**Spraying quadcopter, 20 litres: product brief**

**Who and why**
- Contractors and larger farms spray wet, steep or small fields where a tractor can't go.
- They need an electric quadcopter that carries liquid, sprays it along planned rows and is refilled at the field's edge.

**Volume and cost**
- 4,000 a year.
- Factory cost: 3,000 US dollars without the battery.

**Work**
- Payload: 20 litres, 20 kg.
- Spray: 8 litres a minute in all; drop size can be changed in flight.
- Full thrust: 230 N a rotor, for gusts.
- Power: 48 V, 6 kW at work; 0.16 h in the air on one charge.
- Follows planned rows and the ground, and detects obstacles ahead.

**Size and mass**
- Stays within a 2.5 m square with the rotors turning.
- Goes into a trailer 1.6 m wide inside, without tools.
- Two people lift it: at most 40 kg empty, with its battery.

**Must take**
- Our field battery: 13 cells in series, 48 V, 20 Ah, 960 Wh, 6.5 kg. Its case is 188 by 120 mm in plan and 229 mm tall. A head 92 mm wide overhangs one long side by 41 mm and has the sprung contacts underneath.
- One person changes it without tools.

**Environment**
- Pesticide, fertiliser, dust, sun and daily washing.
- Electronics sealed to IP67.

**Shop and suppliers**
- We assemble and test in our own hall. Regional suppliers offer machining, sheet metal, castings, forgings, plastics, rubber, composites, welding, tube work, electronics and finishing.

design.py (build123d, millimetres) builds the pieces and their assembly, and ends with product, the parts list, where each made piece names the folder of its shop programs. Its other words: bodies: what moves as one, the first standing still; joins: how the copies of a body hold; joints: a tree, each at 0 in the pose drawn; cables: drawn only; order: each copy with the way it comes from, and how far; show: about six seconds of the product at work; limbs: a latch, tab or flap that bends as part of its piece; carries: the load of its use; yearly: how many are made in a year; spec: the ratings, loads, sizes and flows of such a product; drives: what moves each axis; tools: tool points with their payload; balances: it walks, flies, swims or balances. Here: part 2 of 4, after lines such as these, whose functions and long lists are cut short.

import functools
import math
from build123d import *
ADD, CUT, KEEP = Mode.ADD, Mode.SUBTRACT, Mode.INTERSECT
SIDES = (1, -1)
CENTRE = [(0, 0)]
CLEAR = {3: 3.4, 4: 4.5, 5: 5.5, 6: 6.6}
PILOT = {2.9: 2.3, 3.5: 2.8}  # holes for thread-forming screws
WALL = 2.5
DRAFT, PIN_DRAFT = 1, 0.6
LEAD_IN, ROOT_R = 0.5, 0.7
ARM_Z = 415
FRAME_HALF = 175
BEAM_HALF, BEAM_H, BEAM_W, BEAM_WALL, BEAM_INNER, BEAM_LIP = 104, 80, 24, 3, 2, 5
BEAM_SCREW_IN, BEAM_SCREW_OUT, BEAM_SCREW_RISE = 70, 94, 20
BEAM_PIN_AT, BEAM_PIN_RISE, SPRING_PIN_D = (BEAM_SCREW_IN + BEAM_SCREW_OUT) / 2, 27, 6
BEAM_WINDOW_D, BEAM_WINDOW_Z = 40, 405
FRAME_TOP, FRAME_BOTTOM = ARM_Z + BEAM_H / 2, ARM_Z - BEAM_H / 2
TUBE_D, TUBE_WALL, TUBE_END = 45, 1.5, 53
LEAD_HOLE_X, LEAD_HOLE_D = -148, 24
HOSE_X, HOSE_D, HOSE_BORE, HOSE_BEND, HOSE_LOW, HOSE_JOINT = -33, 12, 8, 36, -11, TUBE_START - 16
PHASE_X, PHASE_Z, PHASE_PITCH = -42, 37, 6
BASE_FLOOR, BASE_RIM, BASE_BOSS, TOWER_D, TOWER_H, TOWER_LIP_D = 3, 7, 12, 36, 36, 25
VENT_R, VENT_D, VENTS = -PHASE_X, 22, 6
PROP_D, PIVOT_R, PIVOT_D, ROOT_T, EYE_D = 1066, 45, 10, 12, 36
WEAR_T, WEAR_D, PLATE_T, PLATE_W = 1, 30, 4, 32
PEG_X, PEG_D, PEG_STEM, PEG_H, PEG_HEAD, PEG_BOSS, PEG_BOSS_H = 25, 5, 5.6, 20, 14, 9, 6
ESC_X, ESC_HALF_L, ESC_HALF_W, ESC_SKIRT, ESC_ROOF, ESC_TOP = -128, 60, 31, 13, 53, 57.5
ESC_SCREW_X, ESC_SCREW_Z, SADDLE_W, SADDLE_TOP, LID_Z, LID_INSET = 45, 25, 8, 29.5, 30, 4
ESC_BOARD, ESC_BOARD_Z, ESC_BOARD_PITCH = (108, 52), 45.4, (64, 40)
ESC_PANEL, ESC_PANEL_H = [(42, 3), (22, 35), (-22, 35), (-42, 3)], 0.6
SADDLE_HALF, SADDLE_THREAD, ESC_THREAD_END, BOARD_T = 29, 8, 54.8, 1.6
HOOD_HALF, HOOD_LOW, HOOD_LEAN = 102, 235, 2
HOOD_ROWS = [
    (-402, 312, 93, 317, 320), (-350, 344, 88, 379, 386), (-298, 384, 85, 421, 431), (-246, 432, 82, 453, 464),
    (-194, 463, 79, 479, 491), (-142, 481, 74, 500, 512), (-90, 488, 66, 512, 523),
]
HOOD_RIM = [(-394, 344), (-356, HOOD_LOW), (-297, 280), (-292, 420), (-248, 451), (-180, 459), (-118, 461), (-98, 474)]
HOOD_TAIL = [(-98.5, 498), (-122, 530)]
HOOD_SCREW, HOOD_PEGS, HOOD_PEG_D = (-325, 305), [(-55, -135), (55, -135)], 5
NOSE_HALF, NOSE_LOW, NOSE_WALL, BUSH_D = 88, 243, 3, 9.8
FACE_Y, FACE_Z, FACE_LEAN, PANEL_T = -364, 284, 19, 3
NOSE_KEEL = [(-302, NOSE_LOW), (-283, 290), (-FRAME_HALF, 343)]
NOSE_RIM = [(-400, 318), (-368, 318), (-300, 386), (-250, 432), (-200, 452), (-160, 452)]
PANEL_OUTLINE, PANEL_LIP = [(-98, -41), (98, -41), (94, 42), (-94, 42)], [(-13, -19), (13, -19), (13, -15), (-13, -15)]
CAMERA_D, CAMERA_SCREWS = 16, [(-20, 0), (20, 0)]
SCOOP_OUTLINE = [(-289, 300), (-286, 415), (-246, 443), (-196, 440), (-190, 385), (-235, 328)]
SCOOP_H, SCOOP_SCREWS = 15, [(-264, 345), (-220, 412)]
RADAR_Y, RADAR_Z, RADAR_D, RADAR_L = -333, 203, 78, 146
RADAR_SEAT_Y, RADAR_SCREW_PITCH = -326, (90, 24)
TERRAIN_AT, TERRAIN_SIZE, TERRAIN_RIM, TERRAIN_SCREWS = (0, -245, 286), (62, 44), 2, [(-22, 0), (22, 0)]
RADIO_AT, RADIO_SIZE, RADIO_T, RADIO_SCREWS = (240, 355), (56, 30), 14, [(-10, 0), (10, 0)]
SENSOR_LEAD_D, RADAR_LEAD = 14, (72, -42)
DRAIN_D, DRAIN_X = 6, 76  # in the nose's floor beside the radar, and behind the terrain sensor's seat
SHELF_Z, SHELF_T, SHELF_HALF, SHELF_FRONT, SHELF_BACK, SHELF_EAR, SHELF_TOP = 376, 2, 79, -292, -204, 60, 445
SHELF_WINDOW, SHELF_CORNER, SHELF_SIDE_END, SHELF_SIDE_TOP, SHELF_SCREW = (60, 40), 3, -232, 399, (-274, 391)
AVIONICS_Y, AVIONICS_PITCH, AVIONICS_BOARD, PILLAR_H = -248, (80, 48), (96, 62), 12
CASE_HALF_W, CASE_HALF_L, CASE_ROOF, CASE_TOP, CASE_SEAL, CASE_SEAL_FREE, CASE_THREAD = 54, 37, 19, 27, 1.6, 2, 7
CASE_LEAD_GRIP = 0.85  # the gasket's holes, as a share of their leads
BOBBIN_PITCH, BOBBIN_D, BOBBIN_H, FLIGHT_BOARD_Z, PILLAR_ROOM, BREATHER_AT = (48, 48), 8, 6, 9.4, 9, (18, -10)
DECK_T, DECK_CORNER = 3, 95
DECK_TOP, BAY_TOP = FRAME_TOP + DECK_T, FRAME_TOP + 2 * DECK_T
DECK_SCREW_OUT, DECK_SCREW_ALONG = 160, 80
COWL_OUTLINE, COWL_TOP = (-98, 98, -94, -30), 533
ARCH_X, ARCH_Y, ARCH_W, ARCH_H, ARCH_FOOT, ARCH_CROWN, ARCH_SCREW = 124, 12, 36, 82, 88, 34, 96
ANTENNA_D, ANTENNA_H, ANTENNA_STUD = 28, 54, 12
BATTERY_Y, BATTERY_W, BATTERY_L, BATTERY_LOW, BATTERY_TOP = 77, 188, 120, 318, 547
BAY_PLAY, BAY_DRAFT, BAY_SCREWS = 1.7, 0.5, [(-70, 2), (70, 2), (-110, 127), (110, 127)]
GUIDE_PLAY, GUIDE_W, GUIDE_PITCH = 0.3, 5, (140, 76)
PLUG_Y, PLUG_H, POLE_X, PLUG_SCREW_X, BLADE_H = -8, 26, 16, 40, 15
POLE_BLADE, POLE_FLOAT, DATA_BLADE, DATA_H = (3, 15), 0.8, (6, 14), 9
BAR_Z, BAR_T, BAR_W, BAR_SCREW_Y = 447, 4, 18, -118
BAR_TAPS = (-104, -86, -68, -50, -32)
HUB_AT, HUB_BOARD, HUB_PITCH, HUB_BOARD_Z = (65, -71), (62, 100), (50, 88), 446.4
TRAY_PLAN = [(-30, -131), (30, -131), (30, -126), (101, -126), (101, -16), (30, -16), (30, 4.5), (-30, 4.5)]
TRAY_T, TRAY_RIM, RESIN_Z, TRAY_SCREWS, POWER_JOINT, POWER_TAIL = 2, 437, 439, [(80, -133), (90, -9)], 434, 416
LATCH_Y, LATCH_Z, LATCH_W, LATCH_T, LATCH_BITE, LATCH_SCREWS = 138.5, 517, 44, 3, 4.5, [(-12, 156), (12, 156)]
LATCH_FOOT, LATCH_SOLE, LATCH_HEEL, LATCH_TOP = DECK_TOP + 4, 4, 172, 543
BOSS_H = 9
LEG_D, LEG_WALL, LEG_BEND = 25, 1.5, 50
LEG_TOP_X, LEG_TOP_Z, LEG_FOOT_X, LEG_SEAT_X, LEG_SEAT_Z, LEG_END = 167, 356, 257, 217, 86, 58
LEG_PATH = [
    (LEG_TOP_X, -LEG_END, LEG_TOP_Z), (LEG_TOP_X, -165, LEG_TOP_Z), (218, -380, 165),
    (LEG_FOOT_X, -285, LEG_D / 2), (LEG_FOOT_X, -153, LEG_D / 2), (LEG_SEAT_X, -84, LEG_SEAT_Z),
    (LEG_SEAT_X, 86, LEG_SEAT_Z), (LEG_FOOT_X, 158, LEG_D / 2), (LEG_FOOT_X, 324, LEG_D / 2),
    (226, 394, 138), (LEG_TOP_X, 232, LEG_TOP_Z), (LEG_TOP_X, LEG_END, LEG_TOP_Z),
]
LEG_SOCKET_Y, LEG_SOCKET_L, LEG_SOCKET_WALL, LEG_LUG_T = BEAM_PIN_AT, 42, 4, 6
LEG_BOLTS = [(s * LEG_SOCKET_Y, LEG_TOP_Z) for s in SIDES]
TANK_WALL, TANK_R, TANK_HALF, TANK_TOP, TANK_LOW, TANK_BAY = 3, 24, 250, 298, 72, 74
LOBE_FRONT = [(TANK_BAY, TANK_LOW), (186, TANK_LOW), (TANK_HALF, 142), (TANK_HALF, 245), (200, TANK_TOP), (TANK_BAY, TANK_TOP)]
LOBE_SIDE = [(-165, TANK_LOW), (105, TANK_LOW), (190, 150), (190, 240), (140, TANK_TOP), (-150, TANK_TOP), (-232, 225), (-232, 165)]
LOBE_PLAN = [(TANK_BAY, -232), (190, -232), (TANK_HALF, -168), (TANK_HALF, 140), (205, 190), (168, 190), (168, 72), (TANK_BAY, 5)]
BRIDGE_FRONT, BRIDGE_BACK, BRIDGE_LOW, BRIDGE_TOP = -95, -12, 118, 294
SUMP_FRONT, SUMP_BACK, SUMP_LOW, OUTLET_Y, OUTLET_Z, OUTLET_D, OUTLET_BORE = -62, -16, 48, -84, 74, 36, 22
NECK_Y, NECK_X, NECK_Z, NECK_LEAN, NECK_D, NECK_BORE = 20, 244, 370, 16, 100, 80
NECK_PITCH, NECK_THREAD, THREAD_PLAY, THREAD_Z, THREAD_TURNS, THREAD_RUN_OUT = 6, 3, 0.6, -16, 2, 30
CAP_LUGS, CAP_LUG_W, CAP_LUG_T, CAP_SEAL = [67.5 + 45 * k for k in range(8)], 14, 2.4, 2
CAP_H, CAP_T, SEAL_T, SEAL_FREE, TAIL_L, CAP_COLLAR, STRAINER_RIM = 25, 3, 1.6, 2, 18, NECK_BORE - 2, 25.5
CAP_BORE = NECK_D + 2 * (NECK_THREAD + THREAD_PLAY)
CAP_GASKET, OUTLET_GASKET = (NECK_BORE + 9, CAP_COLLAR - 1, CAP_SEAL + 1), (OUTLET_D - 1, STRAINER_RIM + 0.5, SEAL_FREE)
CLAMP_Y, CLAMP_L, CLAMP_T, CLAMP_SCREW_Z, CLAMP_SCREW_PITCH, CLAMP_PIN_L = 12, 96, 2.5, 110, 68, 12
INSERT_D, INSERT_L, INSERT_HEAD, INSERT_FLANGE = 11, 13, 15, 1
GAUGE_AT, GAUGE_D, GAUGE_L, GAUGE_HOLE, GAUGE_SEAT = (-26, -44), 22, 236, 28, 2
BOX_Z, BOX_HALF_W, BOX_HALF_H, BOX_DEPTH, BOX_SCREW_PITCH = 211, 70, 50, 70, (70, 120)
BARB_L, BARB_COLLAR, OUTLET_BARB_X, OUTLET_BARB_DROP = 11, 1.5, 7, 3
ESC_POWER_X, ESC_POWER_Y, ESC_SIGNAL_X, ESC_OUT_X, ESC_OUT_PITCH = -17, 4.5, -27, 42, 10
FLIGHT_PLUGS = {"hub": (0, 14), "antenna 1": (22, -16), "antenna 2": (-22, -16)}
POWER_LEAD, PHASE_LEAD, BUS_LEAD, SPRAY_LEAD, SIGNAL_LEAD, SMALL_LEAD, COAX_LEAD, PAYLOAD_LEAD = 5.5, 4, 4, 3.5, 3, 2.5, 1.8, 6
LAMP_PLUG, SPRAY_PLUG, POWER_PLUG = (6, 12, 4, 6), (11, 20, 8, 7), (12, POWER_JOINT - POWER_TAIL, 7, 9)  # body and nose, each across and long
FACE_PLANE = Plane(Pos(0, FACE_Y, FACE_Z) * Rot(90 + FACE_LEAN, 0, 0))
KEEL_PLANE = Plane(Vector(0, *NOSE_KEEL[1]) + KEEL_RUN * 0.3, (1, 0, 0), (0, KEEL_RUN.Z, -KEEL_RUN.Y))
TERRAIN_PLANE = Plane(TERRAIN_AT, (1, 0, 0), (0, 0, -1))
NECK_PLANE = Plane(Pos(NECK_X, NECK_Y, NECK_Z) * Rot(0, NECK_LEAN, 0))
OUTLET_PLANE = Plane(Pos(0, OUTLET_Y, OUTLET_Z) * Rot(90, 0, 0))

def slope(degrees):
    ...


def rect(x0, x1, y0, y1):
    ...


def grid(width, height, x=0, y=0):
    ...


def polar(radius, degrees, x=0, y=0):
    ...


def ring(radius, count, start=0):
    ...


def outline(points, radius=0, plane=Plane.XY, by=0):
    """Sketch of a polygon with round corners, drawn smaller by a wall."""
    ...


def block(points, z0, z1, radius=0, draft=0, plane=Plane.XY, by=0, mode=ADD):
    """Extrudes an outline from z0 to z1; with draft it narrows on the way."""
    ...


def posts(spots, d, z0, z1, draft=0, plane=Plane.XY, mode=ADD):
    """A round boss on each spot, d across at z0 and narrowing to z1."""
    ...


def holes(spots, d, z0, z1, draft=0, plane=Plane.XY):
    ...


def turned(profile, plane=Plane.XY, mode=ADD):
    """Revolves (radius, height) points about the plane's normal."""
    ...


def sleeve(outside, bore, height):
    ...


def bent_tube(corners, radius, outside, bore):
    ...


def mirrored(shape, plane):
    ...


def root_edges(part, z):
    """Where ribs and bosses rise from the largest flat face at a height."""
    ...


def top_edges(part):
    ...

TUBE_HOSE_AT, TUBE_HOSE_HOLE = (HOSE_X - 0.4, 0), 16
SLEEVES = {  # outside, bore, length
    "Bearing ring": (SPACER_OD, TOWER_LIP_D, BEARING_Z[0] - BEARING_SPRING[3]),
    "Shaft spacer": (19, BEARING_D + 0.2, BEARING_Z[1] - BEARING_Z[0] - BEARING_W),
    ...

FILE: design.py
PEG_PROFILE = [(PEG_D / 2 - 0.5, 0.3 - PEG_BOSS_H), (PEG_D / 2 - 0.08, 0.8 - PEG_BOSS_H), (PEG_D / 2 - 0.08, 0), (PEG_STEM / 2, 0), (PEG_STEM / 2, PEG_H - 4.5), (PEG_HEAD / 2, PEG_H - 2.5), (PEG_HEAD / 2, PEG_H)]


def make_blade_peg():
    with BuildPart() as part:
        turned([(0, PEG_PROFILE[0][1]), *PEG_PROFILE, (0, PEG_H)])
    return part.part


def make_pivot_sleeve():
    """The pivot bolt clamps hub and plate on this; the disc spring alone sets the blade's drag, about 1 N m."""
    return sleeve(*SLEEVES["Pivot sleeve"])


def make_wear_washer():
    return sleeve(WEAR_D, PIVOT_D, WEAR_T)


# ---------------------------------------------------------------- speed controller

ESC_PLAN = grid(2 * ESC_HALF_L, 2 * ESC_HALF_W)
ESC_SCREWS = [(s * ESC_SCREW_X, ESC_SCREW_Z) for s in SIDES]
ESC_PORTS = [(k * PHASE_PITCH, PHASE_Z) for k in range(-2, 3)]
ESC_PORT_D = 5.3
ESC_PORT_FACE = ESC_HALF_L - (PHASE_Z - 4 - ESC_SKIRT) * slope(1.2)


@functools.cache
def controller_skin():
    with BuildPart() as part:
        block(ESC_PLAN, ESC_SKIRT, ESC_ROOF, 7, 1.2, by=-ESC_PANEL_H)
        block(ESC_PANEL, -40, 40, 4, plane=Plane.XZ, mode=KEEP)
        block(ESC_PLAN, ESC_SKIRT, ESC_ROOF, 7, 1.2)
        fillet(top_edges(part), 3)
        for y in range(-20, 21, 8):
            block(grid(2 * ESC_HALF_L - 12, 2.8, 0, y), ESC_ROOF - 1, ESC_TOP, 1.2, 4)
        fillet(root_edges(part, ESC_ROOF), ROOT_R)
        posts(grid(*ESC_BOARD_PITCH), 8, ESC_ROOF - 1, ESC_TOP, 4)
    return part.part


@functools.cache
def controller_casting():
    with BuildPart() as room:
        block(ESC_PLAN, ESC_SKIRT, ESC_ROOF - WALL, 7, 1.2, by=2)
        fillet(top_edges(room), 1)
        posts(grid(*ESC_BOARD_PITCH), 8, ESC_ROOF, ESC_BOARD_Z + BOARD_T, 5, mode=CUT)
        fillet(root_edges(room, ESC_ROOF - WALL), ROOT_R)
    with BuildPart() as part:
        add(controller_skin())
        add(room.part, mode=CUT)
        holes(CENTRE, TUBE_D + 1, -70, 70, plane=Plane.YZ)
    return part.part


def make_controller_housing():
    with BuildPart() as part:
        add(controller_casting())
        holes(ESC_SCREWS, CLEAR[4], -40, 40, plane=Plane.XZ)
        holes(ESC_PORTS, ESC_PORT_D, ESC_HALF_L - 5, ESC_HALF_L, plane=Plane.YZ)
        holes(grid(*ESC_BOARD_PITCH), 3, ESC_BOARD_Z, ESC_THREAD_END)
    return part.part


def make_lead_grommet():
    """The controller's own tails pass it by their bare ends before they are soldered; their plugs stay outside."""
    with BuildPart() as part:
        block(grid(4 * PHASE_PITCH + 8, 8, 0, PHASE_Z), 0, 1.5, 3)
        posts(ESC_PORTS, ESC_PORT_D + 0.25, 0, -2)
        holes(ESC_PORTS[1:-1], PHASE_LEAD, 1.5, -2)
        holes(ESC_PORTS[:1], SMALL_LEAD, 1.5, -2)
        holes(ESC_PORTS[-1:], SPRAY_LEAD, 1.5, -2)
    return part.part


def make_blanking_plug():
    """Stops the atomizer's port on the front arms."""
    with BuildPart() as part:
        posts(ESC_PORTS[-1:], SPRAY_LEAD + 0.3, -4, 1.5)
        posts(ESC_PORTS[-1:], 5, 1.5, 3)
    return part.part


def skirt_y(z):
    """Half the housing's outside width at a height."""
    return ESC_HALF_W - (z - ESC_SKIRT) * slope(1.2)


@functools.cache
def saddle_casting(closed):
    low = ESC_SCREW_Z - 4
    half = [(skirt_y(SADDLE_TOP) - 2.02, SADDLE_TOP), (skirt_y(low) - 2.02, low)]
    with BuildPart() as part:
        for side in SIDES:
            end = side * SADDLE_W / 2
            posts(CENTRE, TUBE_D + 8, 0, end, 2)
            block(half + [(-y, z) for y, z in half[::-1]], 0, end, 1, 2)
            holes(CENTRE, TUBE_D + 0.1, 0, end, -2)
            if not closed:
                block(rect(-40, 40, -40, ESC_SKIRT), 0, end, draft=-2, mode=CUT)
    return part.part


def saddle(closed):
    with BuildPart() as part:
        add(saddle_casting(closed))
        for side in SIDES:
            holes([(ESC_SCREW_Z, 0)], 4, side * SADDLE_HALF, side * (SADDLE_HALF - SADDLE_THREAD), plane=Plane.YZ)
    return part.part


def make_controller_strap():
    return saddle(True)


def make_controller_saddle():
    return saddle(False)


LID_SPOUT = [(LEAD_HOLE_X - ESC_X, 0)]


def make_controller_lid():
    """Clamps the board, and its spout lines the lead hole in the tube."""
    with BuildPart() as part:
        block(ESC_PLAN, LID_Z, LID_Z + 2, 7, 1.2, by=LID_INSET)
        posts(grid(*ESC_BOARD_PITCH), 7, LID_Z + 1, ESC_BOARD_Z, DRAFT)
        posts(LID_SPOUT, LEAD_HOLE_D - 0.2, LID_Z, 18.5, DRAFT)
        fillet(root_edges(part, LID_Z + 2), ROOT_R)
        holes(LID_SPOUT, LEAD_HOLE_D - 3.4, LID_Z + 2, 18, DRAFT)
        holes(grid(*ESC_BOARD_PITCH), CLEAR[3], LID_Z, ESC_BOARD_Z, -PIN_DRAFT)
    return part.part


def make_lid_seal():
    """A 2 mm band in the 1.6 mm gap round the lid; its lip keeps it from being wiped off."""
    with BuildPart() as part:
        block(ESC_PLAN, LID_Z, LID_Z + 3, 7, 1.2, by=LID_INSET - 2)
        block(ESC_PLAN, LID_Z, LID_Z + 2, 7, 1.2, by=LID_INSET + 0.05, mode=CUT)
        block(ESC_PLAN, LID_Z, LID_Z + 3, 7, 1.2, by=LID_INSET + 1.5, mode=CUT)
    return part.part


def make_spout_grommet():
    with BuildPart() as part:
        posts(LID_SPOUT, LEAD_HOLE_D - 2.6, LID_Z + 2, LID_Z - 3, DRAFT)
        holes([(ESC_POWER_X, s * ESC_POWER_Y) for s in SIDES], POWER_LEAD, LID_Z + 2, LID_Z - 3)
        holes([(ESC_SIGNAL_X, 0)], BUS_LEAD, LID_Z + 2, LID_Z - 3)
    return part.part


def bare_board(size, screws):
    with BuildPart() as part:
        block(grid(*size), 0, BOARD_T, 3)
        holes(screws, 3.2, 0, BOARD_T)
    return part.part


def make_controller_board():
    return bare_board(ESC_BOARD, grid(*ESC_BOARD_PITCH))


PAD_SIZE, PAD_X, PAD_T = (42, 30), 11, 4  # behind the bridge and clear of every solder joint, squeezed to 3.5
LID_WASHER = (6.5, 3, 1)


def make_thermal_pad():
    with BuildPart() as part:
        block(grid(*PAD_SIZE, PAD_X), 0, PAD_T, 3)
    return part.part


# ---------------------------------------------------------------- nose


def hood_x(z):
    return HOOD_HALF - (z - HOOD_LOW) * slope(HOOD_LEAN)


def hood_screw_plane(side):
    y, z = HOOD_SCREW
    return Plane((side * hood_x(z), y, z), (0, 1, 0), (side, 0, slope(HOOD_LEAN)))


def hood_section(row, wall, drop):
    """Flat cheeks, a facet on each shoulder and a crowned top."""
    y, crease, half, edge, crown = row
    low, crease = HOOD_LOW - 10 - wall, crease - drop / 2
    right = [Vector(hood_x(low) - wall, y, low), Vector(hood_x(crease) - wall, y, crease), Vector(half - 0.7 * wall, y, edge - drop)]
    chain = right[::-1] + [Vector(-p.X, y, p.Z) for p in right]
    top = Edge.make_spline([chain[-1], Vector(0, y, crown - drop), chain[0]])
    return Face(Wire([*(Edge.make_line(a, b) for a, b in zip(chain, chain[1:])), top]))


@functools.cache
def hood_body(wall=0):
    near = [(HOOD_ROWS[max(k - 1, 0)], HOOD_ROWS[min(k + 1, len(HOOD_ROWS) - 1)]) for k in range(len(HOOD_ROWS))]
    drops = [wall * math.hypot(1, (b[4] - a[4]) / (b[0] - a[0])) for a, b in near]
    (tail_y, tail_z), (knee_y, knee_z) = HOOD_RIM[-1], HOOD_TAIL[0]
    heel = (tail_y + (tail_y - knee_y) * (tail_z - 150) / (knee_z - tail_z), 150)
    with BuildPart() as part:
        loft([hood_section(row, wall, drop) for row, drop in zip(HOOD_ROWS, drops)])
        block([heel, *HOOD_TAIL, (-450, 580), (-450, 150)], -120, 120, 25, plane=Plane.YZ, by=wall, mode=KEEP)
    return part.part


def under(rim, reach=300):
    """All that lies below a rim which is drawn in the side view."""
    (y0, z0), (y1, z1) = rim[0], rim[-1]
    return [(y0 - reach, z0), *rim, (y1 + reach, z1), (y1 + reach, 0), (y0 - reach, 0)]


@functools.cache
def hood_moulding():
    with BuildPart() as pegs:
        posts(HOOD_PEGS, HOOD_PEG_D, FRAME_TOP - 4, 520, -0.5)
        for x, y in HOOD_PEGS:
            for size in ((12, 1.2), (1.2, 12)):
                block(grid(*size, x, y), DECK_TOP + 2, 520, draft=-0.5)
        add(hood_body(WALL / 2), mode=KEEP)
    with BuildPart() as part:
        add(hood_body())
        add(hood_body(WALL), mode=CUT)
        block(under(HOOD_RIM), -120, 120, plane=Plane.YZ, mode=CUT)
        add(pegs.part)
    return part.part


def make_hood():
    with BuildPart() as part:
        add(hood_moulding())
        for side in SIDES:
            holes(CENTRE, CLEAR[3], 1, -WALL - 1, plane=hood_screw_plane(side))
    return part.part


def flank_plane(side):
    """The nose frame's side; x is the product's y, reversed on the -x side."""
    return Plane((side * (NOSE_HALF - NOSE_LOW * slope(DRAFT)), 0, 0), (0, side, 0), (side, 0, -slope(DRAFT)))


def flank_spots(side):
    return [(side * y, z) for y, z in SCOOP_SCREWS]


NOSE_SCREWS = grid(2 * BEAM_SCREW_IN, 2 * BEAM_SCREW_RISE, 0, ARM_Z)
RADIO_PLANE = Plane(Location(flank_plane(-1)) * Pos(*RADIO_AT))
SHELF_PLANES = [Plane(Location(flank_plane(s)) * Pos(s * SHELF_SCREW[0], SHELF_SCREW[1])) for s in SIDES]
RADAR_SCREWS = grid(*RADAR_SCREW_PITCH, 0, RADAR_SEAT_Y)


@functools.cache
def nose_body(wall=0):
    front = [(FACE_Y - (z - FACE_Z) * slope(FACE_LEAN), z) for z in (500, NOSE_LOW)]
    with BuildPart() as part:
        block([*front, *NOSE_KEEL, (-FRAME_HALF, 500)], -120, 120, plane=Plane.YZ, by=wall)
        block(rect(-NOSE_HALF, NOSE_HALF, -500, 0), NOSE_LOW, 480 + wall, draft=-DRAFT, by=wall, mode=KEEP)
        fillet([e for e in part.edges() if e.center().Z < 470], 8 - wall)
        block(grid(*TERRAIN_SIZE), -wall, -50, 8, -3, TERRAIN_PLANE, by=wall - TERRAIN_RIM)  # a level seat for the terrain sensor
    return part.part


@functools.cache
def nose_moulding():
    with BuildPart() as part:
        add(nose_body())
        for side in SIDES:
            posts(CENTRE, 5.8, -WALL, -12, -2.7, hood_screw_plane(side))
            posts(flank_spots(side), 6.7, -1, SCOOP_H - WALL, 2, flank_plane(side))
        add(nose_body(NOSE_WALL), mode=CUT)
        block(under(NOSE_RIM), -120, 120, plane=Plane.YZ, mode=KEEP)
    return part.part


def nose_pilots():
    """Spots and the end face of the bosses for hood and scoops."""
    return [pair for s in SIDES for pair in ((CENTRE, hood_screw_plane(s).offset(-WALL)), (flank_spots(s), flank_plane(s).offset(SCOOP_H - WALL)))]


def nose_holes():
    """Spots, diameter and the outer face of each set of holes that is drilled after moulding."""
    back, floor = Plane((0, -FRAME_HALF, 0), (-1, 0, 0), (0, 1, 0)), Plane((0, 0, NOSE_LOW), (-1, 0, 0), (0, 0, -1))
    well = Plane(TERRAIN_AT, (-1, 0, 0), (0, 1, 0)).offset(TERRAIN_SIZE[1] / 2 + TERRAIN_RIM)
    return [
        (NOSE_SCREWS, BUSH_D + 0.2, back), ([(0, BEAM_WINDOW_Z)], BEAM_WINDOW_D, back),
        (RADAR_SCREWS, CLEAR[4], floor),
        ([(s * DRAIN_X, RADAR_SEAT_Y) for s in SIDES], DRAIN_D, floor), ([(0, NOSE_WALL + DRAIN_D / 2 + 0.1)], DRAIN_D, well),
        (CAMERA_SCREWS, CLEAR[3], FACE_PLANE), (CENTRE, CAMERA_D + 0.5, FACE_PLANE),
        (TERRAIN_SCREWS, CLEAR[3], TERRAIN_PLANE), (CENTRE, SENSOR_LEAD_D, TERRAIN_PLANE), ([RADAR_LEAD], SENSOR_LEAD_D, KEEL_PLANE),
        (RADIO_SCREWS, CLEAR[3], RADIO_PLANE), *((CENTRE, CLEAR[4], plane) for plane in SHELF_PLANES),
    ]


def make_nose_frame():
    with BuildPart() as part:
        add(nose_moulding())
        for spots, d, plane in nose_holes():
            holes(spots, d, 1, -NOSE_WALL - 0.5, plane=plane)
        for spots, plane in nose_pilots():
            holes(spots, PILOT[2.9], 0, -SCOOP_H - 1, plane=plane)
    return part.part


def make_front_panel():
    with BuildPart() as part:
        block(PANEL_OUTLINE, 0, PANEL_T, 7, 10)
        posts(CENTRE, CAMERA_D + 11, PANEL_T, PANEL_T + 0.8, 35)
        block(PANEL_LIP, PANEL_T, PANEL_T + 1.5, 1.6, 20)
        holes(CENTRE, CAMERA_D + 0.5, 0, PANEL_T + 2, -3)
        holes(CAMERA_SCREWS, CLEAR[3], 0, PANEL_T)
    return part.part


@functools.cache
def scoop_skin():
    with BuildPart() as part:
        block(SCOOP_OUTLINE, 0, SCOOP_H, 14, 35)
    return part.part


@functools.cache
def make_left_scoop():
    with BuildPart() as part:
        add(scoop_skin())
        block(SCOOP_OUTLINE, 0, SCOOP_H - WALL, 14, 35, by=3, mode=CUT)
        holes(SCOOP_SCREWS, CLEAR[3], 0, SCOOP_H)
        for y in (-268, -258, -248):
            block(grid(4, 42, y, 384), SCOOP_H - WALL, SCOOP_H, 1.8, 3, mode=CUT)
    return part.part


def make_right_scoop():
    return mirrored(make_left_scoop(), Plane.YZ)


def make_radar():
    """The scanner turns inside its sealed radome."""
    with BuildPart() as part:
        posts([(RADAR_Y, RADAR_Z)], RADAR_D, -RADAR_L / 2, RADAR_L / 2, plane=Plane.YZ)
        fillet(part.edges().filter_by(GeomType.CIRCLE), 4)
        cradle = [(-345, NOSE_LOW), (-304, NOSE_LOW), (-284, 222), (-284, 180), (-310, 168), (-345, 200)]
        block(cradle, 5 - RADAR_L / 2, RADAR_L / 2 - 5, 3, plane=Plane.YZ)
        posts([(RADAR_Y, RADAR_Z)], 50, -RADAR_L / 2 - 2, RADAR_L / 2 + 2, plane=Plane.YZ)
        holes(RADAR_SCREWS, 4, NOSE_LOW, NOSE_LOW - 13)
    return part.part


def make_camera():
    with BuildPart() as part:
        block(grid(50, 24), -NOSE_WALL, -NOSE_WALL - 8, 4)
        block(grid(26, 24), -NOSE_WALL, -NOSE_WALL - 20, 4)
        posts(CENTRE, CAMERA_D, -NOSE_WALL, PANEL_T + 3)
        fillet(top_edges(part), 2.5)
        holes(CAMERA_SCREWS, 3, -NOSE_WALL, -NOSE_WALL - 8)
    return part.part


def make_terrain_sensor():
    """Looks straight down, between the radar and the pumps."""
    with BuildPart() as part:
        block(grid(*TERRAIN_SIZE), 0, 14, 6, 3)
        fillet(top_edges(part), 2)
        posts(CENTRE, 12, 14, 15)
        holes(TERRAIN_SCREWS, 3, 0, 8)
    return part.part


def make_radio():
    with BuildPart() as part:
        block(grid(*RADIO_SIZE), -NOSE_WALL, -NOSE_WALL - RADIO_T, 3)
        holes(RADIO_SCREWS, 3, -NOSE_WALL, -NOSE_WALL - 8)
    return part.part


def shelf_x(z):
    """Half the nose frame's inside width at a height."""
    return NOSE_HALF - NOSE_WALL + (z - NOSE_LOW) * slope(DRAFT)


def shelf_side():
    floor, top = SHELF_Z + SHELF_T, SHELF_SIDE_TOP
    section = [(SHELF_EAR, SHELF_Z), (shelf_x(SHELF_Z), SHELF_Z), (shelf_x(top), top), (shelf_x(top) - SHELF_T, top), (shelf_x(floor) - SHELF_T, floor), (SHELF_EAR, floor)]
    with BuildPart() as part:
        block(section, -SHELF_SIDE_END, -SHELF_FRONT, plane=Plane.XZ)
        for (x, z), radius in ((section[4], SHELF_T), (section[1], 2 * SHELF_T)):
            fillet(part.edges().filter_by(Axis.Y).sort_by_distance((x, SHELF_FRONT, z))[0], radius)
        fillet([e for e in part.edges() if e.center().Z > top - 0.1 and e.length < 2 * SHELF_T], SHELF_CORNER)
    return part.part


def make_avionics_shelf():
    """Held at all four corners: by two ears on the crossbeam, and by its two sides on the nose frame."""
    back = -FRAME_HALF - NOSE_WALL
    section = [(SHELF_FRONT, SHELF_Z), (back, SHELF_Z), (back, SHELF_TOP), (back - SHELF_T, SHELF_TOP), (back - SHELF_T, SHELF_Z + SHELF_T), (SHELF_FRONT, SHELF_Z + SHELF_T)]
    with BuildPart() as part:
        block(section, -SHELF_HALF, SHELF_HALF, plane=Plane.YZ)
        for corner, radius in ((section[4], SHELF_T), (section[1], 2 * SHELF_T)):
            fillet(part.edges().filter_by(Axis.X).sort_by_distance((0, *corner))[0], radius)
        block(rect(-SHELF_EAR, SHELF_EAR, SHELF_BACK, 0), SHELF_Z - 1, SHELF_TOP + 1, SHELF_CORNER, mode=CUT)
        fillet(part.edges().filter_by(Axis.Y).group_by(Axis.Z)[-1], SHELF_CORNER)
        add([shelf_side(), mirrored(shelf_side(), Plane.YZ)])
        fillet([part.edges().filter_by(Axis.Z).sort_by_distance((s * SHELF_HALF, SHELF_SIDE_END, SHELF_Z))[0] for s in SIDES], SHELF_CORNER)
        for plane in SHELF_PLANES:
            holes(CENTRE, CLEAR[4], 0, -NOSE_WALL - SHELF_T - 1, plane=plane)
        block(grid(*SHELF_WINDOW, 0, AVIONICS_Y), SHELF_Z, SHELF_Z + SHELF_T, 5, mode=CUT)
        holes(grid(*AVIONICS_PITCH, 0, AVIONICS_Y), CLEAR[3], SHELF_Z, SHELF_Z + SHELF_T)
        holes(NOSE_SCREWS, CLEAR[5], -back, SHELF_T - back, plane=Plane.XZ)
    return part.part


CASE_PLAN = grid(2 * CASE_HALF_W, 2 * CASE_HALF_L)
CASE_BOSSES = [(grid(*AVIONICS_PITCH), PILLAR_H - CASE_SEAL), (grid(*BOBBIN_PITCH), FLIGHT_BOARD_Z + BOARD_T + BOBBIN_H - CASE_SEAL)]


@functools.cache
def case_skin():
    with BuildPart() as part:
        block(CASE_PLAN, 0, CASE_ROOF, 6, 2)
        fillet(top_edges(part), 3)
        for x in range(-48, 49, 8):
            block(grid(2.8, 2 * CASE_HALF_L - 10, x), CASE_ROOF - 1, CASE_TOP, 1.2, 3)
        posts(grid(*AVIONICS_PITCH) + grid(*BOBBIN_PITCH), 8, CASE_ROOF - 1, CASE_TOP - 1, 4)
        fillet(root_edges(part, CASE_ROOF), ROOT_R)
    return part.part


@functools.cache
def case_casting():
    with BuildPart() as room:
        block(CASE_PLAN, 0, CASE_ROOF - WALL, 6, 2, by=WALL)
        fillet(top_edges(room), 1)
        for spots, z in CASE_BOSSES:
            posts(spots, 8, CASE_ROOF, z, 4, mode=CUT)
        fillet(root_edges(room, CASE_ROOF - WALL), ROOT_R)
    with BuildPart() as part:
        add(case_skin())
        add(room.part, mode=CUT)
    return part.part


def make_flight_controller_case():
    with BuildPart() as part:
        add(case_casting())
        for spots, z in CASE_BOSSES:
            holes(spots, 3, z, z + CASE_THREAD)
    return part.part


CASE_PORTS = [
    *((spot, 5.4) for spot in grid(*AVIONICS_PITCH)), (BREATHER_AT, 4),
    *(((x, -y), round(CASE_LEAD_GRIP * d, 1)) for (x, y), d in zip(FLIGHT_PLUGS.values(), (BUS_LEAD, COAX_LEAD, COAX_LEAD))),
]


def make_case_gasket():
    """Seals the case's rim, and closes the shelf's window tightly round the three leads; it stretches over the 2 mm antenna plugs."""
    with BuildPart() as part:
        block(CASE_PLAN, 0, CASE_SEAL_FREE, 6, by=-1)
        for spot, d in CASE_PORTS:
            holes([spot], d, 0, CASE_SEAL_FREE)
    return part.part


def make_breather():
    """Lets the barometer feel the outside air."""
    return grommet(2, 4, CASE_SEAL_FREE, 1.5)


def make_flight_board():
    """Hangs from the case's roof on four rubber bobbins; the pillars pass it freely."""
    with BuildPart() as part:
        add(bare_board(AVIONICS_BOARD, grid(*BOBBIN_PITCH)))
        holes(grid(*AVIONICS_PITCH), PILLAR_ROOM, 0, BOARD_T)
    return part.part


def make_bobbin():
    with BuildPart() as part:
        posts(CENTRE, BOBBIN_D, 0, BOBBIN_H)
        posts(CENTRE, 3, BOBBIN_H, BOBBIN_H + 6)
        holes(CENTRE, 3, 0, 4)
    return part.part


def make_hub_board():
    return bare_board(HUB_BOARD, grid(*HUB_PITCH))


def make_pillar():
    with BuildPart() as part:
        block(ring(3.17, 6), 0, PILLAR_H)
        posts(CENTRE, 3, PILLAR_H, PILLAR_H + 6)
        holes(CENTRE, 3, 0, 7)
    return part.part


# ---------------------------------------------------------------- deck and battery

DECK_PLAN = [p for a, b in ((FRAME_HALF, DECK_CORNER), (-FRAME_HALF, -DECK_CORNER)) for p in ((a, -b), (a, b), (b, a), (-b, a))]
DECK_SCREWS = grid(2 * DECK_SCREW_OUT, 2 * DECK_SCREW_ALONG) + grid(2 * DECK_SCREW_ALONG, 2 * DECK_SCREW_OUT)
ARCH_SCREWS = grid(2 * ARCH_X, 2 * ARCH_SCREW, 0, ARCH_Y)
ANTENNAS = [(s * ARCH_X, ARCH_Y) for s in SIDES]
POLES = [(s * POLE_X, PLUG_Y) for s in SIDES]
PLUG_SCREWS = [(s * PLUG_SCREW_X, PLUG_Y) for s in SIDES]
BAR_SCREWS = [(s * POLE_X, BAR_SCREW_Y) for s in SIDES]
BATTERY_PLAN = grid(BATTERY_W, BATTERY_L, 0, BATTERY_Y)
BATTERY_FRONT, BATTERY_BACK = BATTERY_Y - BATTERY_L / 2, BATTERY_Y + BATTERY_L / 2


@functools.cache
def cowl_body(wall=0):
    with BuildPart() as part:
        block(rect(*COWL_OUTLINE), FRAME_TOP, COWL_TOP - wall, 22, 6, by=wall)
        fillet(top_edges(part), 12 - wall)
    return part.part

def make_deck():
    """Closes the frame; the cowl continues the hood and shields the battery plug."""
    below = ARCH_SCREWS + PLUG_SCREWS + BAY_SCREWS
    with BuildPart() as part:
        block(DECK_PLAN, FRAME_TOP, DECK_TOP, 6, DRAFT)
        add(cowl_body())
        add(cowl_body(WALL), mode=CUT)
        for side in SIDES:
            block(grid(2.2, 250, side * 110), FRAME_TOP, FRAME_TOP - BOSS_H, draft=DRAFT)
        block(grid(220, 2.2, 0, 6.2), FRAME_TOP, FRAME_TOP - BOSS_H, draft=DRAFT)
        posts(below, 7.5, FRAME_TOP, FRAME_TOP - BOSS_H, DRAFT)
        holes(below, PILOT[3.5], DECK_TOP, FRAME_TOP - BOSS_H)
        posts(BAR_SCREWS + TRAY_SCREWS, 7.5, DECK_TOP, DECK_TOP + BOSS_H, DRAFT)
        holes(BAR_SCREWS + TRAY_SCREWS, PILOT[3.5], FRAME_TOP, DECK_TOP + BOSS_H)
        posts(LATCH_SCREWS, 9.5, DECK_TOP, LATCH_FOOT + 0.1, DRAFT)
        block(grid(20, 2.2, 0, LATCH_HEEL - 2), DECK_TOP, LATCH_FOOT, draft=DRAFT)
        holes(LATCH_SCREWS, CLEAR[4], FRAME_TOP, LATCH_FOOT + 1)
        block(BATTERY_PLAN, FRAME_TOP, DECK_TOP, 10, by=-4.5, mode=CUT)
        for spots, d in ((DECK_SCREWS, CLEAR[4]), (ANTENNAS, ANTENNA_STUD + 0.5), (POLES, 12.2), ([(0, PLUG_Y)], 5), (HOOD_PEGS, 9)):
            holes(spots, d, FRAME_TOP, DECK_TOP)
    return part.part


@functools.cache
def bay_skin():
    with BuildPart() as part:
        block(BATTERY_PLAN, BAY_TOP, BATTERY_LOW - WALL, 10, BAY_DRAFT, by=-BAY_PLAY - WALL)
        block(BATTERY_PLAN, DECK_TOP, DECK_TOP + DECK_T, 10, -2, by=-8)
        posts(BAY_SCREWS, 20, DECK_TOP, DECK_TOP + DECK_T, -2)
    return part.part


def make_battery_bay():
    """Eight ribs follow the taper of the pack's case; they guide it onto its socket and take its side loads."""
    with BuildPart() as room:
        block(BATTERY_PLAN, BAY_TOP, BATTERY_LOW, 10, BAY_DRAFT, by=-BAY_PLAY)
        for s in SIDES:
            for ribs in (grid(GUIDE_W, 300, s * GUIDE_PITCH[0] / 2, BATTERY_Y), grid(300, GUIDE_W, 0, BATTERY_Y + s * GUIDE_PITCH[1] / 2)):
                block(ribs, BATTERY_LOW, BAY_TOP, draft=BAY_DRAFT, mode=CUT)
        block(BATTERY_PLAN, BAY_TOP, BATTERY_LOW, 10, BAY_DRAFT, by=-GUIDE_PLAY)
    with BuildPart() as part:
        add(bay_skin())
        add(room.part, mode=CUT)
        block(BATTERY_PLAN, DECK_TOP + DECK_T, DECK_TOP - 2, 10, 35, by=-3.5, mode=CUT)
        for x in (-56, 0, 56):
            block(grid(40, 80, x, BATTERY_Y), BATTERY_LOW, BATTERY_LOW - WALL, 8, 3, mode=CUT)
        holes(BAY_SCREWS, CLEAR[4], DECK_TOP, DECK_TOP + DECK_T)
    return part.part


def make_battery():
    """Its head overhangs the socket and holds the fuse, the protection board and the power button.
    Its sprung contacts float in funnelled slots, so that the blades carry neither its weight nor its side loads."""
    head = DECK_TOP + PLUG_H
    with BuildPart() as part:
        block(BATTERY_PLAN, BAY_TOP, BATTERY_LOW, 10, BAY_DRAFT)
        block(BATTERY_PLAN, BAY_TOP, BATTERY_TOP, 10)
        fillet(top_edges(part), 8)
        chamfer(part.faces().sort_by(Axis.Z)[0].edges(), 2)
        block(rect(-46, 46, PLUG_Y - 16, BATTERY_FRONT + 10), head + 0.5, BATTERY_TOP - 9, 6)
        for blade, height in [(grid(*POLE_BLADE, *pole), BLADE_H) for pole in POLES] + [(grid(*DATA_BLADE, 0, PLUG_Y), DATA_H)]:
            block(blade, head, head + height + 1.5, by=-POLE_FLOAT, mode=CUT)
            block(blade, head, head + 3, draft=30, by=-POLE_FLOAT - 3 * slope(30), mode=CUT)
        for (x, y), side in ((pole, side) for pole in POLES for side in SIDES):  # contact fingers
            wall = Plane((x + side * (POLE_BLADE[0] / 2 + POLE_FLOAT), y, head + BLADE_H / 2 + 1), (0, 1, 0), (-side, 0, 0))
            block(grid(POLE_BLADE[1], 9), 0, POLE_FLOAT, draft=65, plane=wall)
        block(grid(110, 76, 0, BATTERY_Y), BATTERY_TOP, BATTERY_TOP - 34, 10, mode=CUT)
        block(grid(22, 11, BATTERY_Y, BATTERY_TOP - 6), -60, 60, 4, plane=Plane.YZ)
        block(grid(LATCH_W + 6, 32, 0, BATTERY_BACK), LATCH_Z - 0.8, BATTERY_TOP, mode=CUT)
        holes([(72, BATTERY_Y)], 16, BATTERY_TOP, BATTERY_TOP - 2)
        posts([(72, BATTERY_Y)], 13, BATTERY_TOP - 2, BATTERY_TOP)
    return part.part


@functools.cache
def make_socket_pole():
    top = DECK_TOP + PLUG_H
    with BuildPart() as part:
        posts(CENTRE, 12, BAR_Z + BAR_T, top - 4)
        block(grid(*POLE_BLADE), top - 4, top + BLADE_H)
        chamfer(top_edges(part), 0.6)
        holes(CENTRE, 5, BAR_Z, BAR_Z + 15)
    return part.part


def make_battery_socket():
    with BuildPart() as part:
        block(grid(2 * PLUG_SCREW_X + 14, 24, 0, PLUG_Y), DECK_TOP, DECK_TOP + 3, 5)
        block(grid(60, 24, 0, PLUG_Y), DECK_TOP, DECK_TOP + PLUG_H, 4)
        block(grid(*DATA_BLADE, 0, PLUG_Y), DECK_TOP + PLUG_H, DECK_TOP + PLUG_H + DATA_H, 1, 2)  # carries the data contacts
        holes(POLES, 12, DECK_TOP, DECK_TOP + PLUG_H - 4)
        for x, y in POLES:
            block(grid(*POLE_BLADE, x, y), DECK_TOP, DECK_TOP + PLUG_H, mode=CUT)
        holes(PLUG_SCREWS, 4, DECK_TOP, DECK_TOP + 3)
    return part.part


BAR_PLAN = rect(-BAR_W / 2, BAR_W / 2, BAR_SCREW_Y - 9, PLUG_Y + 9)


def make_bus_bar():
    with BuildPart() as part:
        block(BAR_PLAN, 0, BAR_T, 3)
        holes([(0, PLUG_Y)], CLEAR[5], 0, BAR_T)
        holes([(0, BAR_SCREW_Y)], 4.2, 0, BAR_T)
        holes([(0, BAR_TAPS[0])], 4, 0, BAR_T)
        holes([(0, y) for y in BAR_TAPS[1:]], 6, 0, BAR_T)
    return part.part


LUG_T, LUG_REACH, LUG_BARREL = 1.5, 13, 5
HUB_SCREWS = grid(*HUB_PITCH, *HUB_AT)
POWER_TAPS = [(s * POLE_X, y) for y in BAR_TAPS[1:] for s in SIDES]
LUG_TAPS = [(s * POLE_X, BAR_TAPS[0]) for s in SIDES]


def make_cable_lug():
    with BuildPart() as part:
        block(rect(-4.5, 7, -4.5, 4.5), 0, LUG_T, 3)
        posts([(0, LUG_BARREL / 2 + 0.5)], LUG_BARREL, 5, LUG_REACH, plane=Plane.YZ)
        holes(CENTRE, 4.3, 0, LUG_T)
    return part.part


def make_power_socket():
    """Screws into a bus bar; its mouth stands out of the resin."""
    body, _, nose, reach = POWER_PLUG
    with BuildPart() as part:
        posts(CENTRE, body, POWER_JOINT, BAR_Z)
        posts(CENTRE, 6, BAR_Z, BAR_Z + BAR_T)
        holes(CENTRE, nose, POWER_JOINT, POWER_JOINT + reach + 0.5)
    return part.part


@functools.cache
def tray_body(wall=0):
    with BuildPart() as part:
        block(TRAY_PLAN, FRAME_TOP - wall, TRAY_RIM, 2.4, -PIN_DRAFT if wall else PIN_DRAFT, by=wall)
    return part.part


@functools.cache
def make_hub_tray():
    """Holds the bus bars and the hub board; it is filled with resin while the deck lies on its back."""
    roof = FRAME_TOP - TRAY_T
    with BuildPart() as part:
        add(tray_body())
        for x, y in TRAY_SCREWS:
            block(grid(12, 18, x, y + math.copysign(3, HUB_AT[1] - y)), roof, FRAME_TOP, 3, 2)
        add(tray_body(TRAY_T), mode=CUT)
        posts(HUB_SCREWS, 6.5, roof, HUB_BOARD_Z + BOARD_T, DRAFT)
        holes(HUB_SCREWS, PILOT[2.9], HUB_BOARD_Z, roof + 0.7)
        for spots, bore in ((POLES, 12.1), (BAR_SCREWS, 4)):
            posts(spots, bore + 4, roof, BAR_Z + BAR_T, DRAFT)
            holes(spots, bore, BAR_Z, FRAME_TOP)
        holes(TRAY_SCREWS, 4, roof, FRAME_TOP)
        holes([(0, PLUG_Y)], SIGNAL_LEAD, roof, FRAME_TOP)
    return part.part


def make_potting():  # it also flows round the board's parts and the short leads
    with BuildPart() as part:
        add(tray_body(TRAY_T))
        block(grid(400, 400), TRAY_RIM, RESIN_Z, mode=CUT)
        add(make_hub_tray(), mode=CUT)
        block(grid(*HUB_BOARD, *HUB_AT), HUB_BOARD_Z, HUB_BOARD_Z + BOARD_T, 3, mode=CUT)
        holes(HUB_SCREWS, 5.6, HUB_BOARD_Z - 2.5, FRAME_TOP)
        for x, y in LUG_TAPS:
            block([(x + u, v) for u, v in BAR_PLAN], BAR_Z, BAR_Z + BAR_T, 3, mode=CUT)
            block(rect(x - 4.5, x + LUG_REACH, y - 4.5, y + 4.5), BAR_Z, BAR_Z - LUG_BARREL - 0.5, mode=CUT)
        holes(LUG_TAPS, 4, BAR_Z, BAR_Z + BAR_T + 0.6)
        holes(POLES, 8.6, BAR_Z - 5, FRAME_TOP)
        holes(POLES, 13, BAR_Z, FRAME_TOP)
        holes(BAR_SCREWS, 7, BAR_Z - 3, FRAME_TOP)
        holes(POWER_TAPS, POWER_PLUG[0], TRAY_RIM, BAR_Z)
    return part.part


def make_battery_latch():
    """A leaf whose barb snaps over the battery's ledge; the thumb pushes it back as far as the gusset."""
    y, back, tip, sole, knee = LATCH_Y, LATCH_Y + LATCH_T, BATTERY_BACK - LATCH_BITE, LATCH_FOOT + LATCH_SOLE, LATCH_Z + LATCH_T
    profile = [
        (y, LATCH_FOOT), (LATCH_HEEL, LATCH_FOOT), (LATCH_HEEL, sole), (back + 1, sole), (back, sole + 1), (back, knee), (tip + 4, knee),
        (back + 3, LATCH_TOP), (y + 3, LATCH_TOP), (tip, LATCH_Z + 1.5), (tip, LATCH_Z), (y, LATCH_Z),
    ]
    gusset = [(back + 6.5, sole - 1), (LATCH_HEEL - 1, sole - 1), (back + 10, knee - 1), (back + 6.5, knee - 1)]
    with BuildPart() as part:
        for side in SIDES:
            block(profile, 0, side * LATCH_W / 2, draft=PIN_DRAFT, plane=Plane.YZ)
            block(gusset, 0, side * 1.5, draft=DRAFT, plane=Plane.YZ)
        holes(LATCH_SCREWS, CLEAR[4], LATCH_FOOT - 1, sole + 1)
    return part.part


@functools.cache
def arch_body(wall=0):
    side = [(-ARCH_FOOT - 20, -30), (ARCH_FOOT + 20, -30), (ARCH_CROWN, ARCH_H), (-ARCH_CROWN, ARCH_H)]
    with BuildPart() as part:
        block(side, -30, 30, 16, plane=Plane.YZ, by=wall)
        block(grid(ARCH_W, 300), -wall, ARCH_H + 5, draft=1.5, by=wall, mode=KEEP)
        fillet([e for e in part.edges() if e.center().Z > 5 and abs(e.center().X) > 5], 5 - wall)
    return part.part


def make_antenna_arch():
    """A hoop that guards the antenna and serves as a handle."""
    window = [(-ARCH_FOOT + 10, -20), (ARCH_FOOT - 10, -20), (ARCH_CROWN - 9, ARCH_H - 17), (9 - ARCH_CROWN, ARCH_H - 17)]
    with BuildPart() as part:
        add(arch_body())
        block(grid(ARCH_W - 12, 2 * ARCH_SCREW + 14), 0, DECK_T, 6, 2)
        add(arch_body(WALL), mode=CUT)
        block(window, -30, 30, 8, plane=Plane.YZ, mode=CUT)
        holes([(0, s * ARCH_SCREW) for s in SIDES], 4, 0, DECK_T)
    return part.part


def make_antenna():
    r = ANTENNA_D / 2
    with BuildPart() as part:
        turned([(0, -12), (ANTENNA_STUD / 2, -12), (ANTENNA_STUD / 2, 0), (r + 1, 0), (r + 1, 12), (r, 14), (r - 1, ANTENNA_H), (0, ANTENNA_H)])
        fillet(top_edges(part), 5)
    return part.part


def grommet(bore, hole, panel, head):
    r = hole / 2
    with BuildPart() as part:
        turned([(bore / 2, -2), (r - 0.3, -2), (r + 0.7, 0), (r, 0), (r, panel), (r + 2, panel), (r + 2, panel + head), (bore / 2, panel + head)])
    return part.part


def make_grommet():
    return grommet(HOOD_PEG_D, 9, DECK_T, 2)


def make_phase_grommet():
    return grommet(VENT_D - 3, VENT_D - 0.2, BASE_FLOOR - 0.5, 1.5)


def make_window_grommet():
    return grommet(BEAM_WINDOW_D - 4, BEAM_WINDOW_D, BEAM_W + NOSE_WALL, 2)


HOSE_GROMMET_GRIP = 3.5


def make_hose_grommet():
    return grommet(HOSE_D + 1, TUBE_HOSE_HOLE, HOSE_GROMMET_GRIP, 1.5)


def make_gauge_grommet():
    return grommet(GAUGE_D - 1.2, GAUGE_HOLE, TANK_WALL, GAUGE_SEAT)


# ---------------------------------------------------------------- legs and tank


@functools.cache
def make_left_leg():
    with BuildPart() as part:
        add(bent_tube(LEG_PATH, LEG_BEND, LEG_D, LEG_D - 2 * LEG_WALL))
        holes(LEG_BOLTS, CLEAR[5], LEG_TOP_X - LEG_D, LEG_TOP_X + LEG_D, plane=Plane.YZ)
        holes([(LEG_SEAT_X, CLAMP_Y)], SPRING_PIN_D, LEG_SEAT_Z, LEG_SEAT_Z - LEG_D)
    return part.part


def make_right_leg():
    return mirrored(make_left_leg(), Plane.YZ)


LUG_X, LUG_SCREW_Z = FRAME_HALF - LEG_TOP_X, ARM_Z - BEAM_SCREW_RISE - LEG_TOP_Z
LEG_SOCKET_R = LEG_D / 2 + LEG_SOCKET_WALL
LEG_SOCKET_SCREWS = [(LUG_SCREW_Z, y - LEG_SOCKET_Y) for y in (BEAM_SCREW_IN, BEAM_SCREW_OUT)]


def leg_socket_section():
    """An eye for the leg, a ledge under the side beam and a lug up its web."""
    ledge, out, top = FRAME_BOTTOM - LEG_TOP_Z, LUG_X + LEG_LUG_T, LUG_SCREW_Z + 9
    with BuildSketch() as sketch:
        add(outline(ring(LEG_SOCKET_R / math.cos(math.pi / 8), 8, 22.5), 4))
        add(outline([(-6, 8), (out, 8), (out, top), (LUG_X, top), (LUG_X, ledge), (-6, ledge)], 0.8))
        Circle(LEG_D / 2 + 0.2, mode=CUT)
    return sketch.sketch


def make_leg_socket():
    with BuildPart() as part:
        extrude(leg_socket_section(), LEG_SOCKET_L / 2, both=True)
        holes(CENTRE + LEG_SOCKET_SCREWS, CLEAR[5], -20, 20, plane=Plane.YZ)
    return part.part


SILL_X, SILL_Z = LEG_SEAT_X + LEG_D / 2 - INSERT_FLANGE, LEG_SEAT_Z + LEG_D / 2
CLAMP_SCREWS = [(CLAMP_SCREW_Z - LEG_SEAT_Z, s * CLAMP_SCREW_PITCH / 2) for s in SIDES]


def tank_clamp_section():
    """A hook that holds the leg under the tank's sill; a spring pin locks the two fore and aft."""
    r, out, top = LEG_D / 2, LEG_D / 2 + CLAMP_T, CLAMP_SCREW_Z - LEG_SEAT_Z + 6
    with BuildSketch() as sketch:
        with BuildLine():
            Polyline((r, 0), (r, top), (out, top), (out, 0))
            ThreePointArc((out, 0), (0, -out), polar(out, 195))
            Line(polar(out, 195), polar(r, 195))
            ThreePointArc(polar(r, 195), (0, -r), (r, 0))
        make_face()
    return sketch.sketch


def make_tank_clamp():
    with BuildPart() as part:
        extrude(tank_clamp_section(), CLAMP_L / 2, both=True)
        holes(CLAMP_SCREWS, CLEAR[5], 0, 20, plane=Plane.YZ)
        holes(CENTRE, SPRING_PIN_D, 0, LEG_D, plane=Plane.XZ)
    return part.part


def pillow(front, side, plan, radius, wall):
    """What three outlines have in common, with every edge rounded."""
    with BuildPart() as part:
        block(front, -400, 400, plane=Plane.XZ, by=radius)
        block(side, -400, 400, plane=Plane.YZ, by=radius, mode=KEEP)
        if plan:
            block(plan, 0, 400, by=radius, mode=KEEP)
            fillet(part.edges().filter_by(Axis.Z).sort_by_distance((*plan[-2], 200))[0], radius + 12)  # the hollow corner
        offset(amount=radius - wall, kind=Kind.ARC)
    return part.part


def filler_neck(wall):
    with BuildPart() as part:
        posts(CENTRE, NECK_D - 2 * wall, -wall, -190, plane=NECK_PLANE)
        fillet(top_edges(part), 4 - wall)
    return part.part


def thread_section(degrees):
    """A buttress section of the neck's thread, which rises from +y; at both ends it thins to a point and sinks into the neck."""
    full = min(degrees, 360 * THREAD_TURNS - degrees, THREAD_RUN_OUT) / THREAD_RUN_OUT
    root, crest, z, half = NECK_D / 2 - 1, NECK_D / 2 - 0.5 + (NECK_THREAD + 0.5) * full, THREAD_Z + NECK_PITCH * degrees / 360, 0.1 + 0.7 * full
    corners = [(root, z - half), (crest, z - half), (crest, z + half), (root, z + 2.5 * half)]
    return Wire.make_polygon([NECK_PLANE.from_local_coords((*polar(r, 90 + degrees), height)) for r, height in corners])


def neck_thread():
    end = 360 * THREAD_TURNS
    stops = [0, *range(THREAD_RUN_OUT, end, (end - 2 * THREAD_RUN_OUT) // 6), end]
    with BuildPart() as part:
        add([Solid.make_loft([thread_section(a + (b - a) * k / 8) for k in range(9)]) for a, b in zip(stops, stops[1:])])
    return part.part


@functools.cache
def tank_body(wall=0):
    """Two lobes and a bridge round the pump bay, with a sump, a sill over each leg and the filler neck."""
    sill = rect(186, SILL_X, SILL_Z, 150), rect(CLAMP_Y - 76, CLAMP_Y + 58, SILL_Z, 150)
    bridge = rect(-125, 125, BRIDGE_LOW, BRIDGE_TOP), rect(BRIDGE_FRONT, BRIDGE_BACK, BRIDGE_LOW, BRIDGE_TOP)
    vee = [(24, SUMP_LOW), (115, TANK_LOW + 8), (115, 150)]
    sump = vee + [(-x, z) for x, z in vee[::-1]], rect(SUMP_FRONT, SUMP_BACK, SUMP_LOW, 150)
    lobe, step = pillow(LOBE_FRONT, LOBE_SIDE, LOBE_PLAN, TANK_R, wall), pillow(*sill, None, 6, wall)
    with BuildPart() as part:
        add(pillow(*bridge, None, 14, wall))
        for body in (lobe, mirrored(lobe, Plane.YZ), step, mirrored(step, Plane.YZ), pillow(*sump, None, 6, wall), filler_neck(wall)):
            add(body)
            fillet(part.edges(Select.NEW), 3 + wall)
    return part.part


@functools.cache
def tank_skin():
    with BuildPart() as part:
        add(tank_body())
        add(neck_thread())
    return part.part


@functools.cache
def tank_moulding():
    with BuildPart() as part:
        add(tank_skin())
        add(tank_body(TANK_WALL), mode=CUT)
    return part.part


def insert_planes():
    """The tank's outer face at each threaded insert: four for the clamps, four for the pump box."""
    sills = [Plane((s * SILL_X, CLAMP_Y + y, CLAMP_SCREW_Z), z_dir=(s, 0, 0)) for s in SIDES for _, y in CLAMP_SCREWS]
    return sills + [Plane((x, BRIDGE_FRONT, z), z_dir=(0, -1, 0)) for x, z in grid(*BOX_SCREW_PITCH, 0, BOX_Z)]


GAUGE_PLANE = Plane((*GAUGE_AT, BRIDGE_TOP))


def tank_ports():
    return [(NECK_PLANE, NECK_BORE), (OUTLET_PLANE.offset(OUTLET_Y - SUMP_FRONT), OUTLET_BORE), (GAUGE_PLANE, GAUGE_HOLE), *((plane, INSERT_D) for plane in insert_planes())]


def make_tank():
    with BuildPart() as part:
        add(tank_moulding())
        for plane, d in tank_ports():
            holes(CENTRE, d, 1, -TANK_WALL - 1, plane=plane)
    return part.part


def make_tank_insert():
    """A closed polyethylene cup round a stainless nut; shank and flange are fused to the wall, so that no metal passes through it."""
    r = INSERT_D / 2
    with BuildPart() as part:
        turned([(0, -INSERT_L), (r, -INSERT_L), (r, 0), (INSERT_HEAD / 2, 0), (INSERT_HEAD / 2, INSERT_FLANGE), (2.5, INSERT_FLANGE), (2.5, -10.5), (0, -10.5)])
    return part.part


def knurled_cap(bore, top, height, ribs):
    """The outside of a screw cap whose sealing face lies at top."""
    r, rim = bore / 2 + CAP_T, top + CAP_T - height
    with BuildPart() as part:
        posts(CENTRE, 2 * r, rim, top + CAP_T, DRAFT)
        fillet(top_edges(part), 2)
        for k in range(ribs):
            block(rect(r - 2, r + 1.6, -1.8, 1.8), rim, top, 1, 1.5, Plane.XY.rotated((0, 0, 360 * k / ribs)))
    return part.part


@functools.cache
def cap_skin():
    return knurled_cap(CAP_BORE, CAP_SEAL, CAP_H, 8)


def cap_lugs():
    """A plane through the middle of each lug, whose top bears under the neck's thread, with x outward."""
    return [Plane.XY.rotated((0, 0, 90 + a)).offset(THREAD_Z - 0.87 - CAP_LUG_T / 2 + NECK_PITCH * a / 360) for a in CAP_LUGS]


@functools.cache
def cap_windows():
    """The mould reaches the lugs through these; they lie outside the gasket."""
    with BuildPart() as part:
        for plane in cap_lugs():
            block(rect(NECK_D / 2 + 0.4, CAP_BORE / 2 + 0.3, -CAP_LUG_W / 2 - 0.4, CAP_LUG_W / 2 + 0.4), 0, CAP_H, draft=-PIN_DRAFT, plane=plane)
    return part.part


def make_filler_cap():
    """Each lug is pointed at both ends, so that it finds its way between the turns."""
    tip, face = CAP_LUG_W / 2, CAP_LUG_T / 2
    half = [(tip - 4.5, -face), (tip, -0.3), (tip, 0.3), (tip - 4.5, face)]
    with BuildPart() as part:
        add(cap_skin())
        holes(CENTRE, CAP_BORE, CAP_SEAL, -CAP_H, -PIN_DRAFT)
        add(cap_windows(), mode=CUT)
        for plane in cap_lugs():
            block(half + [(-x, -z) for x, z in half], NECK_D / 2 + THREAD_PLAY, CAP_BORE / 2 + 1, plane=Plane(plane.origin, plane.y_dir, plane.x_dir))
        posts(CENTRE, CAP_COLLAR, CAP_SEAL, -3, DRAFT)
        holes(CENTRE, CAP_COLLAR - 3.6, -3, CAP_SEAL, DRAFT)
        holes(CENTRE, 8, 0, CAP_H)
    return part.part


def make_cap_gasket():
    """Closed-cell polyethylene foam; about 110 N squeeze it by a third."""
    return sleeve(*CAP_GASKET)


def make_vent_valve():
    with BuildPart() as part:
        turned([(1, -4), (3.6, -4), (4.7, 0), (4, 0), (4, CAP_T), (8, CAP_T), (7, CAP_T + 2), (1, CAP_T + 2)])
    return part.part


FITTING_TOP = SEAL_T + WALL
OUTLET_BARBS = [(s * OUTLET_BARB_X, -OUTLET_BARB_DROP) for s in SIDES]
NUT_H = 19


def make_outlet_boss():
    r, foot = OUTLET_D / 2, OUTLET_Y - SUMP_FRONT
    with BuildPart() as part:
        turned([(OUTLET_BORE / 2, foot), (r + 1, foot), (r + 1, foot + 5), (r, foot + 5), (r, 0), (OUTLET_BORE / 2, 0)])
    return part.part


def make_outlet_nut():
    with BuildPart() as part:
        add(knurled_cap(OUTLET_D, FITTING_TOP, NUT_H, 8))
        holes(CENTRE, OUTLET_D, FITTING_TOP, -NUT_H)
        holes(CENTRE, 29, FITTING_TOP, NUT_H, DRAFT)
    return part.part


def make_outlet_gasket():
    return sleeve(*OUTLET_GASKET)


def make_outlet_fitting():
    """One hose tail for each pump; its flange holds the strainer's rim on the boss."""
    with BuildPart() as part:
        posts(CENTRE, OUTLET_GASKET[0], SEAL_T, FITTING_TOP, DRAFT)
        posts(OUTLET_BARBS, HOSE_BORE + 0.8, FITTING_TOP, FITTING_TOP + TAIL_L, 0.7)
        holes(OUTLET_BARBS, 5.8, 0, FITTING_TOP + TAIL_L, 0.7)
    return part.part


def make_strainer():
    with BuildPart() as part:
        turned([(0, -60), (10, -60), (10, -SEAL_T), (STRAINER_RIM / 2, -SEAL_T), (STRAINER_RIM / 2, 0), (9.5, 0), (9.5, -59.5), (0, -59.5)])
        for k in range(4):
            holes([(0, z) for z in range(-54, -29, 6)], 4, -12, 12, plane=Plane.XZ.rotated((0, 0, 20 + 45 * k)))
    return part.part
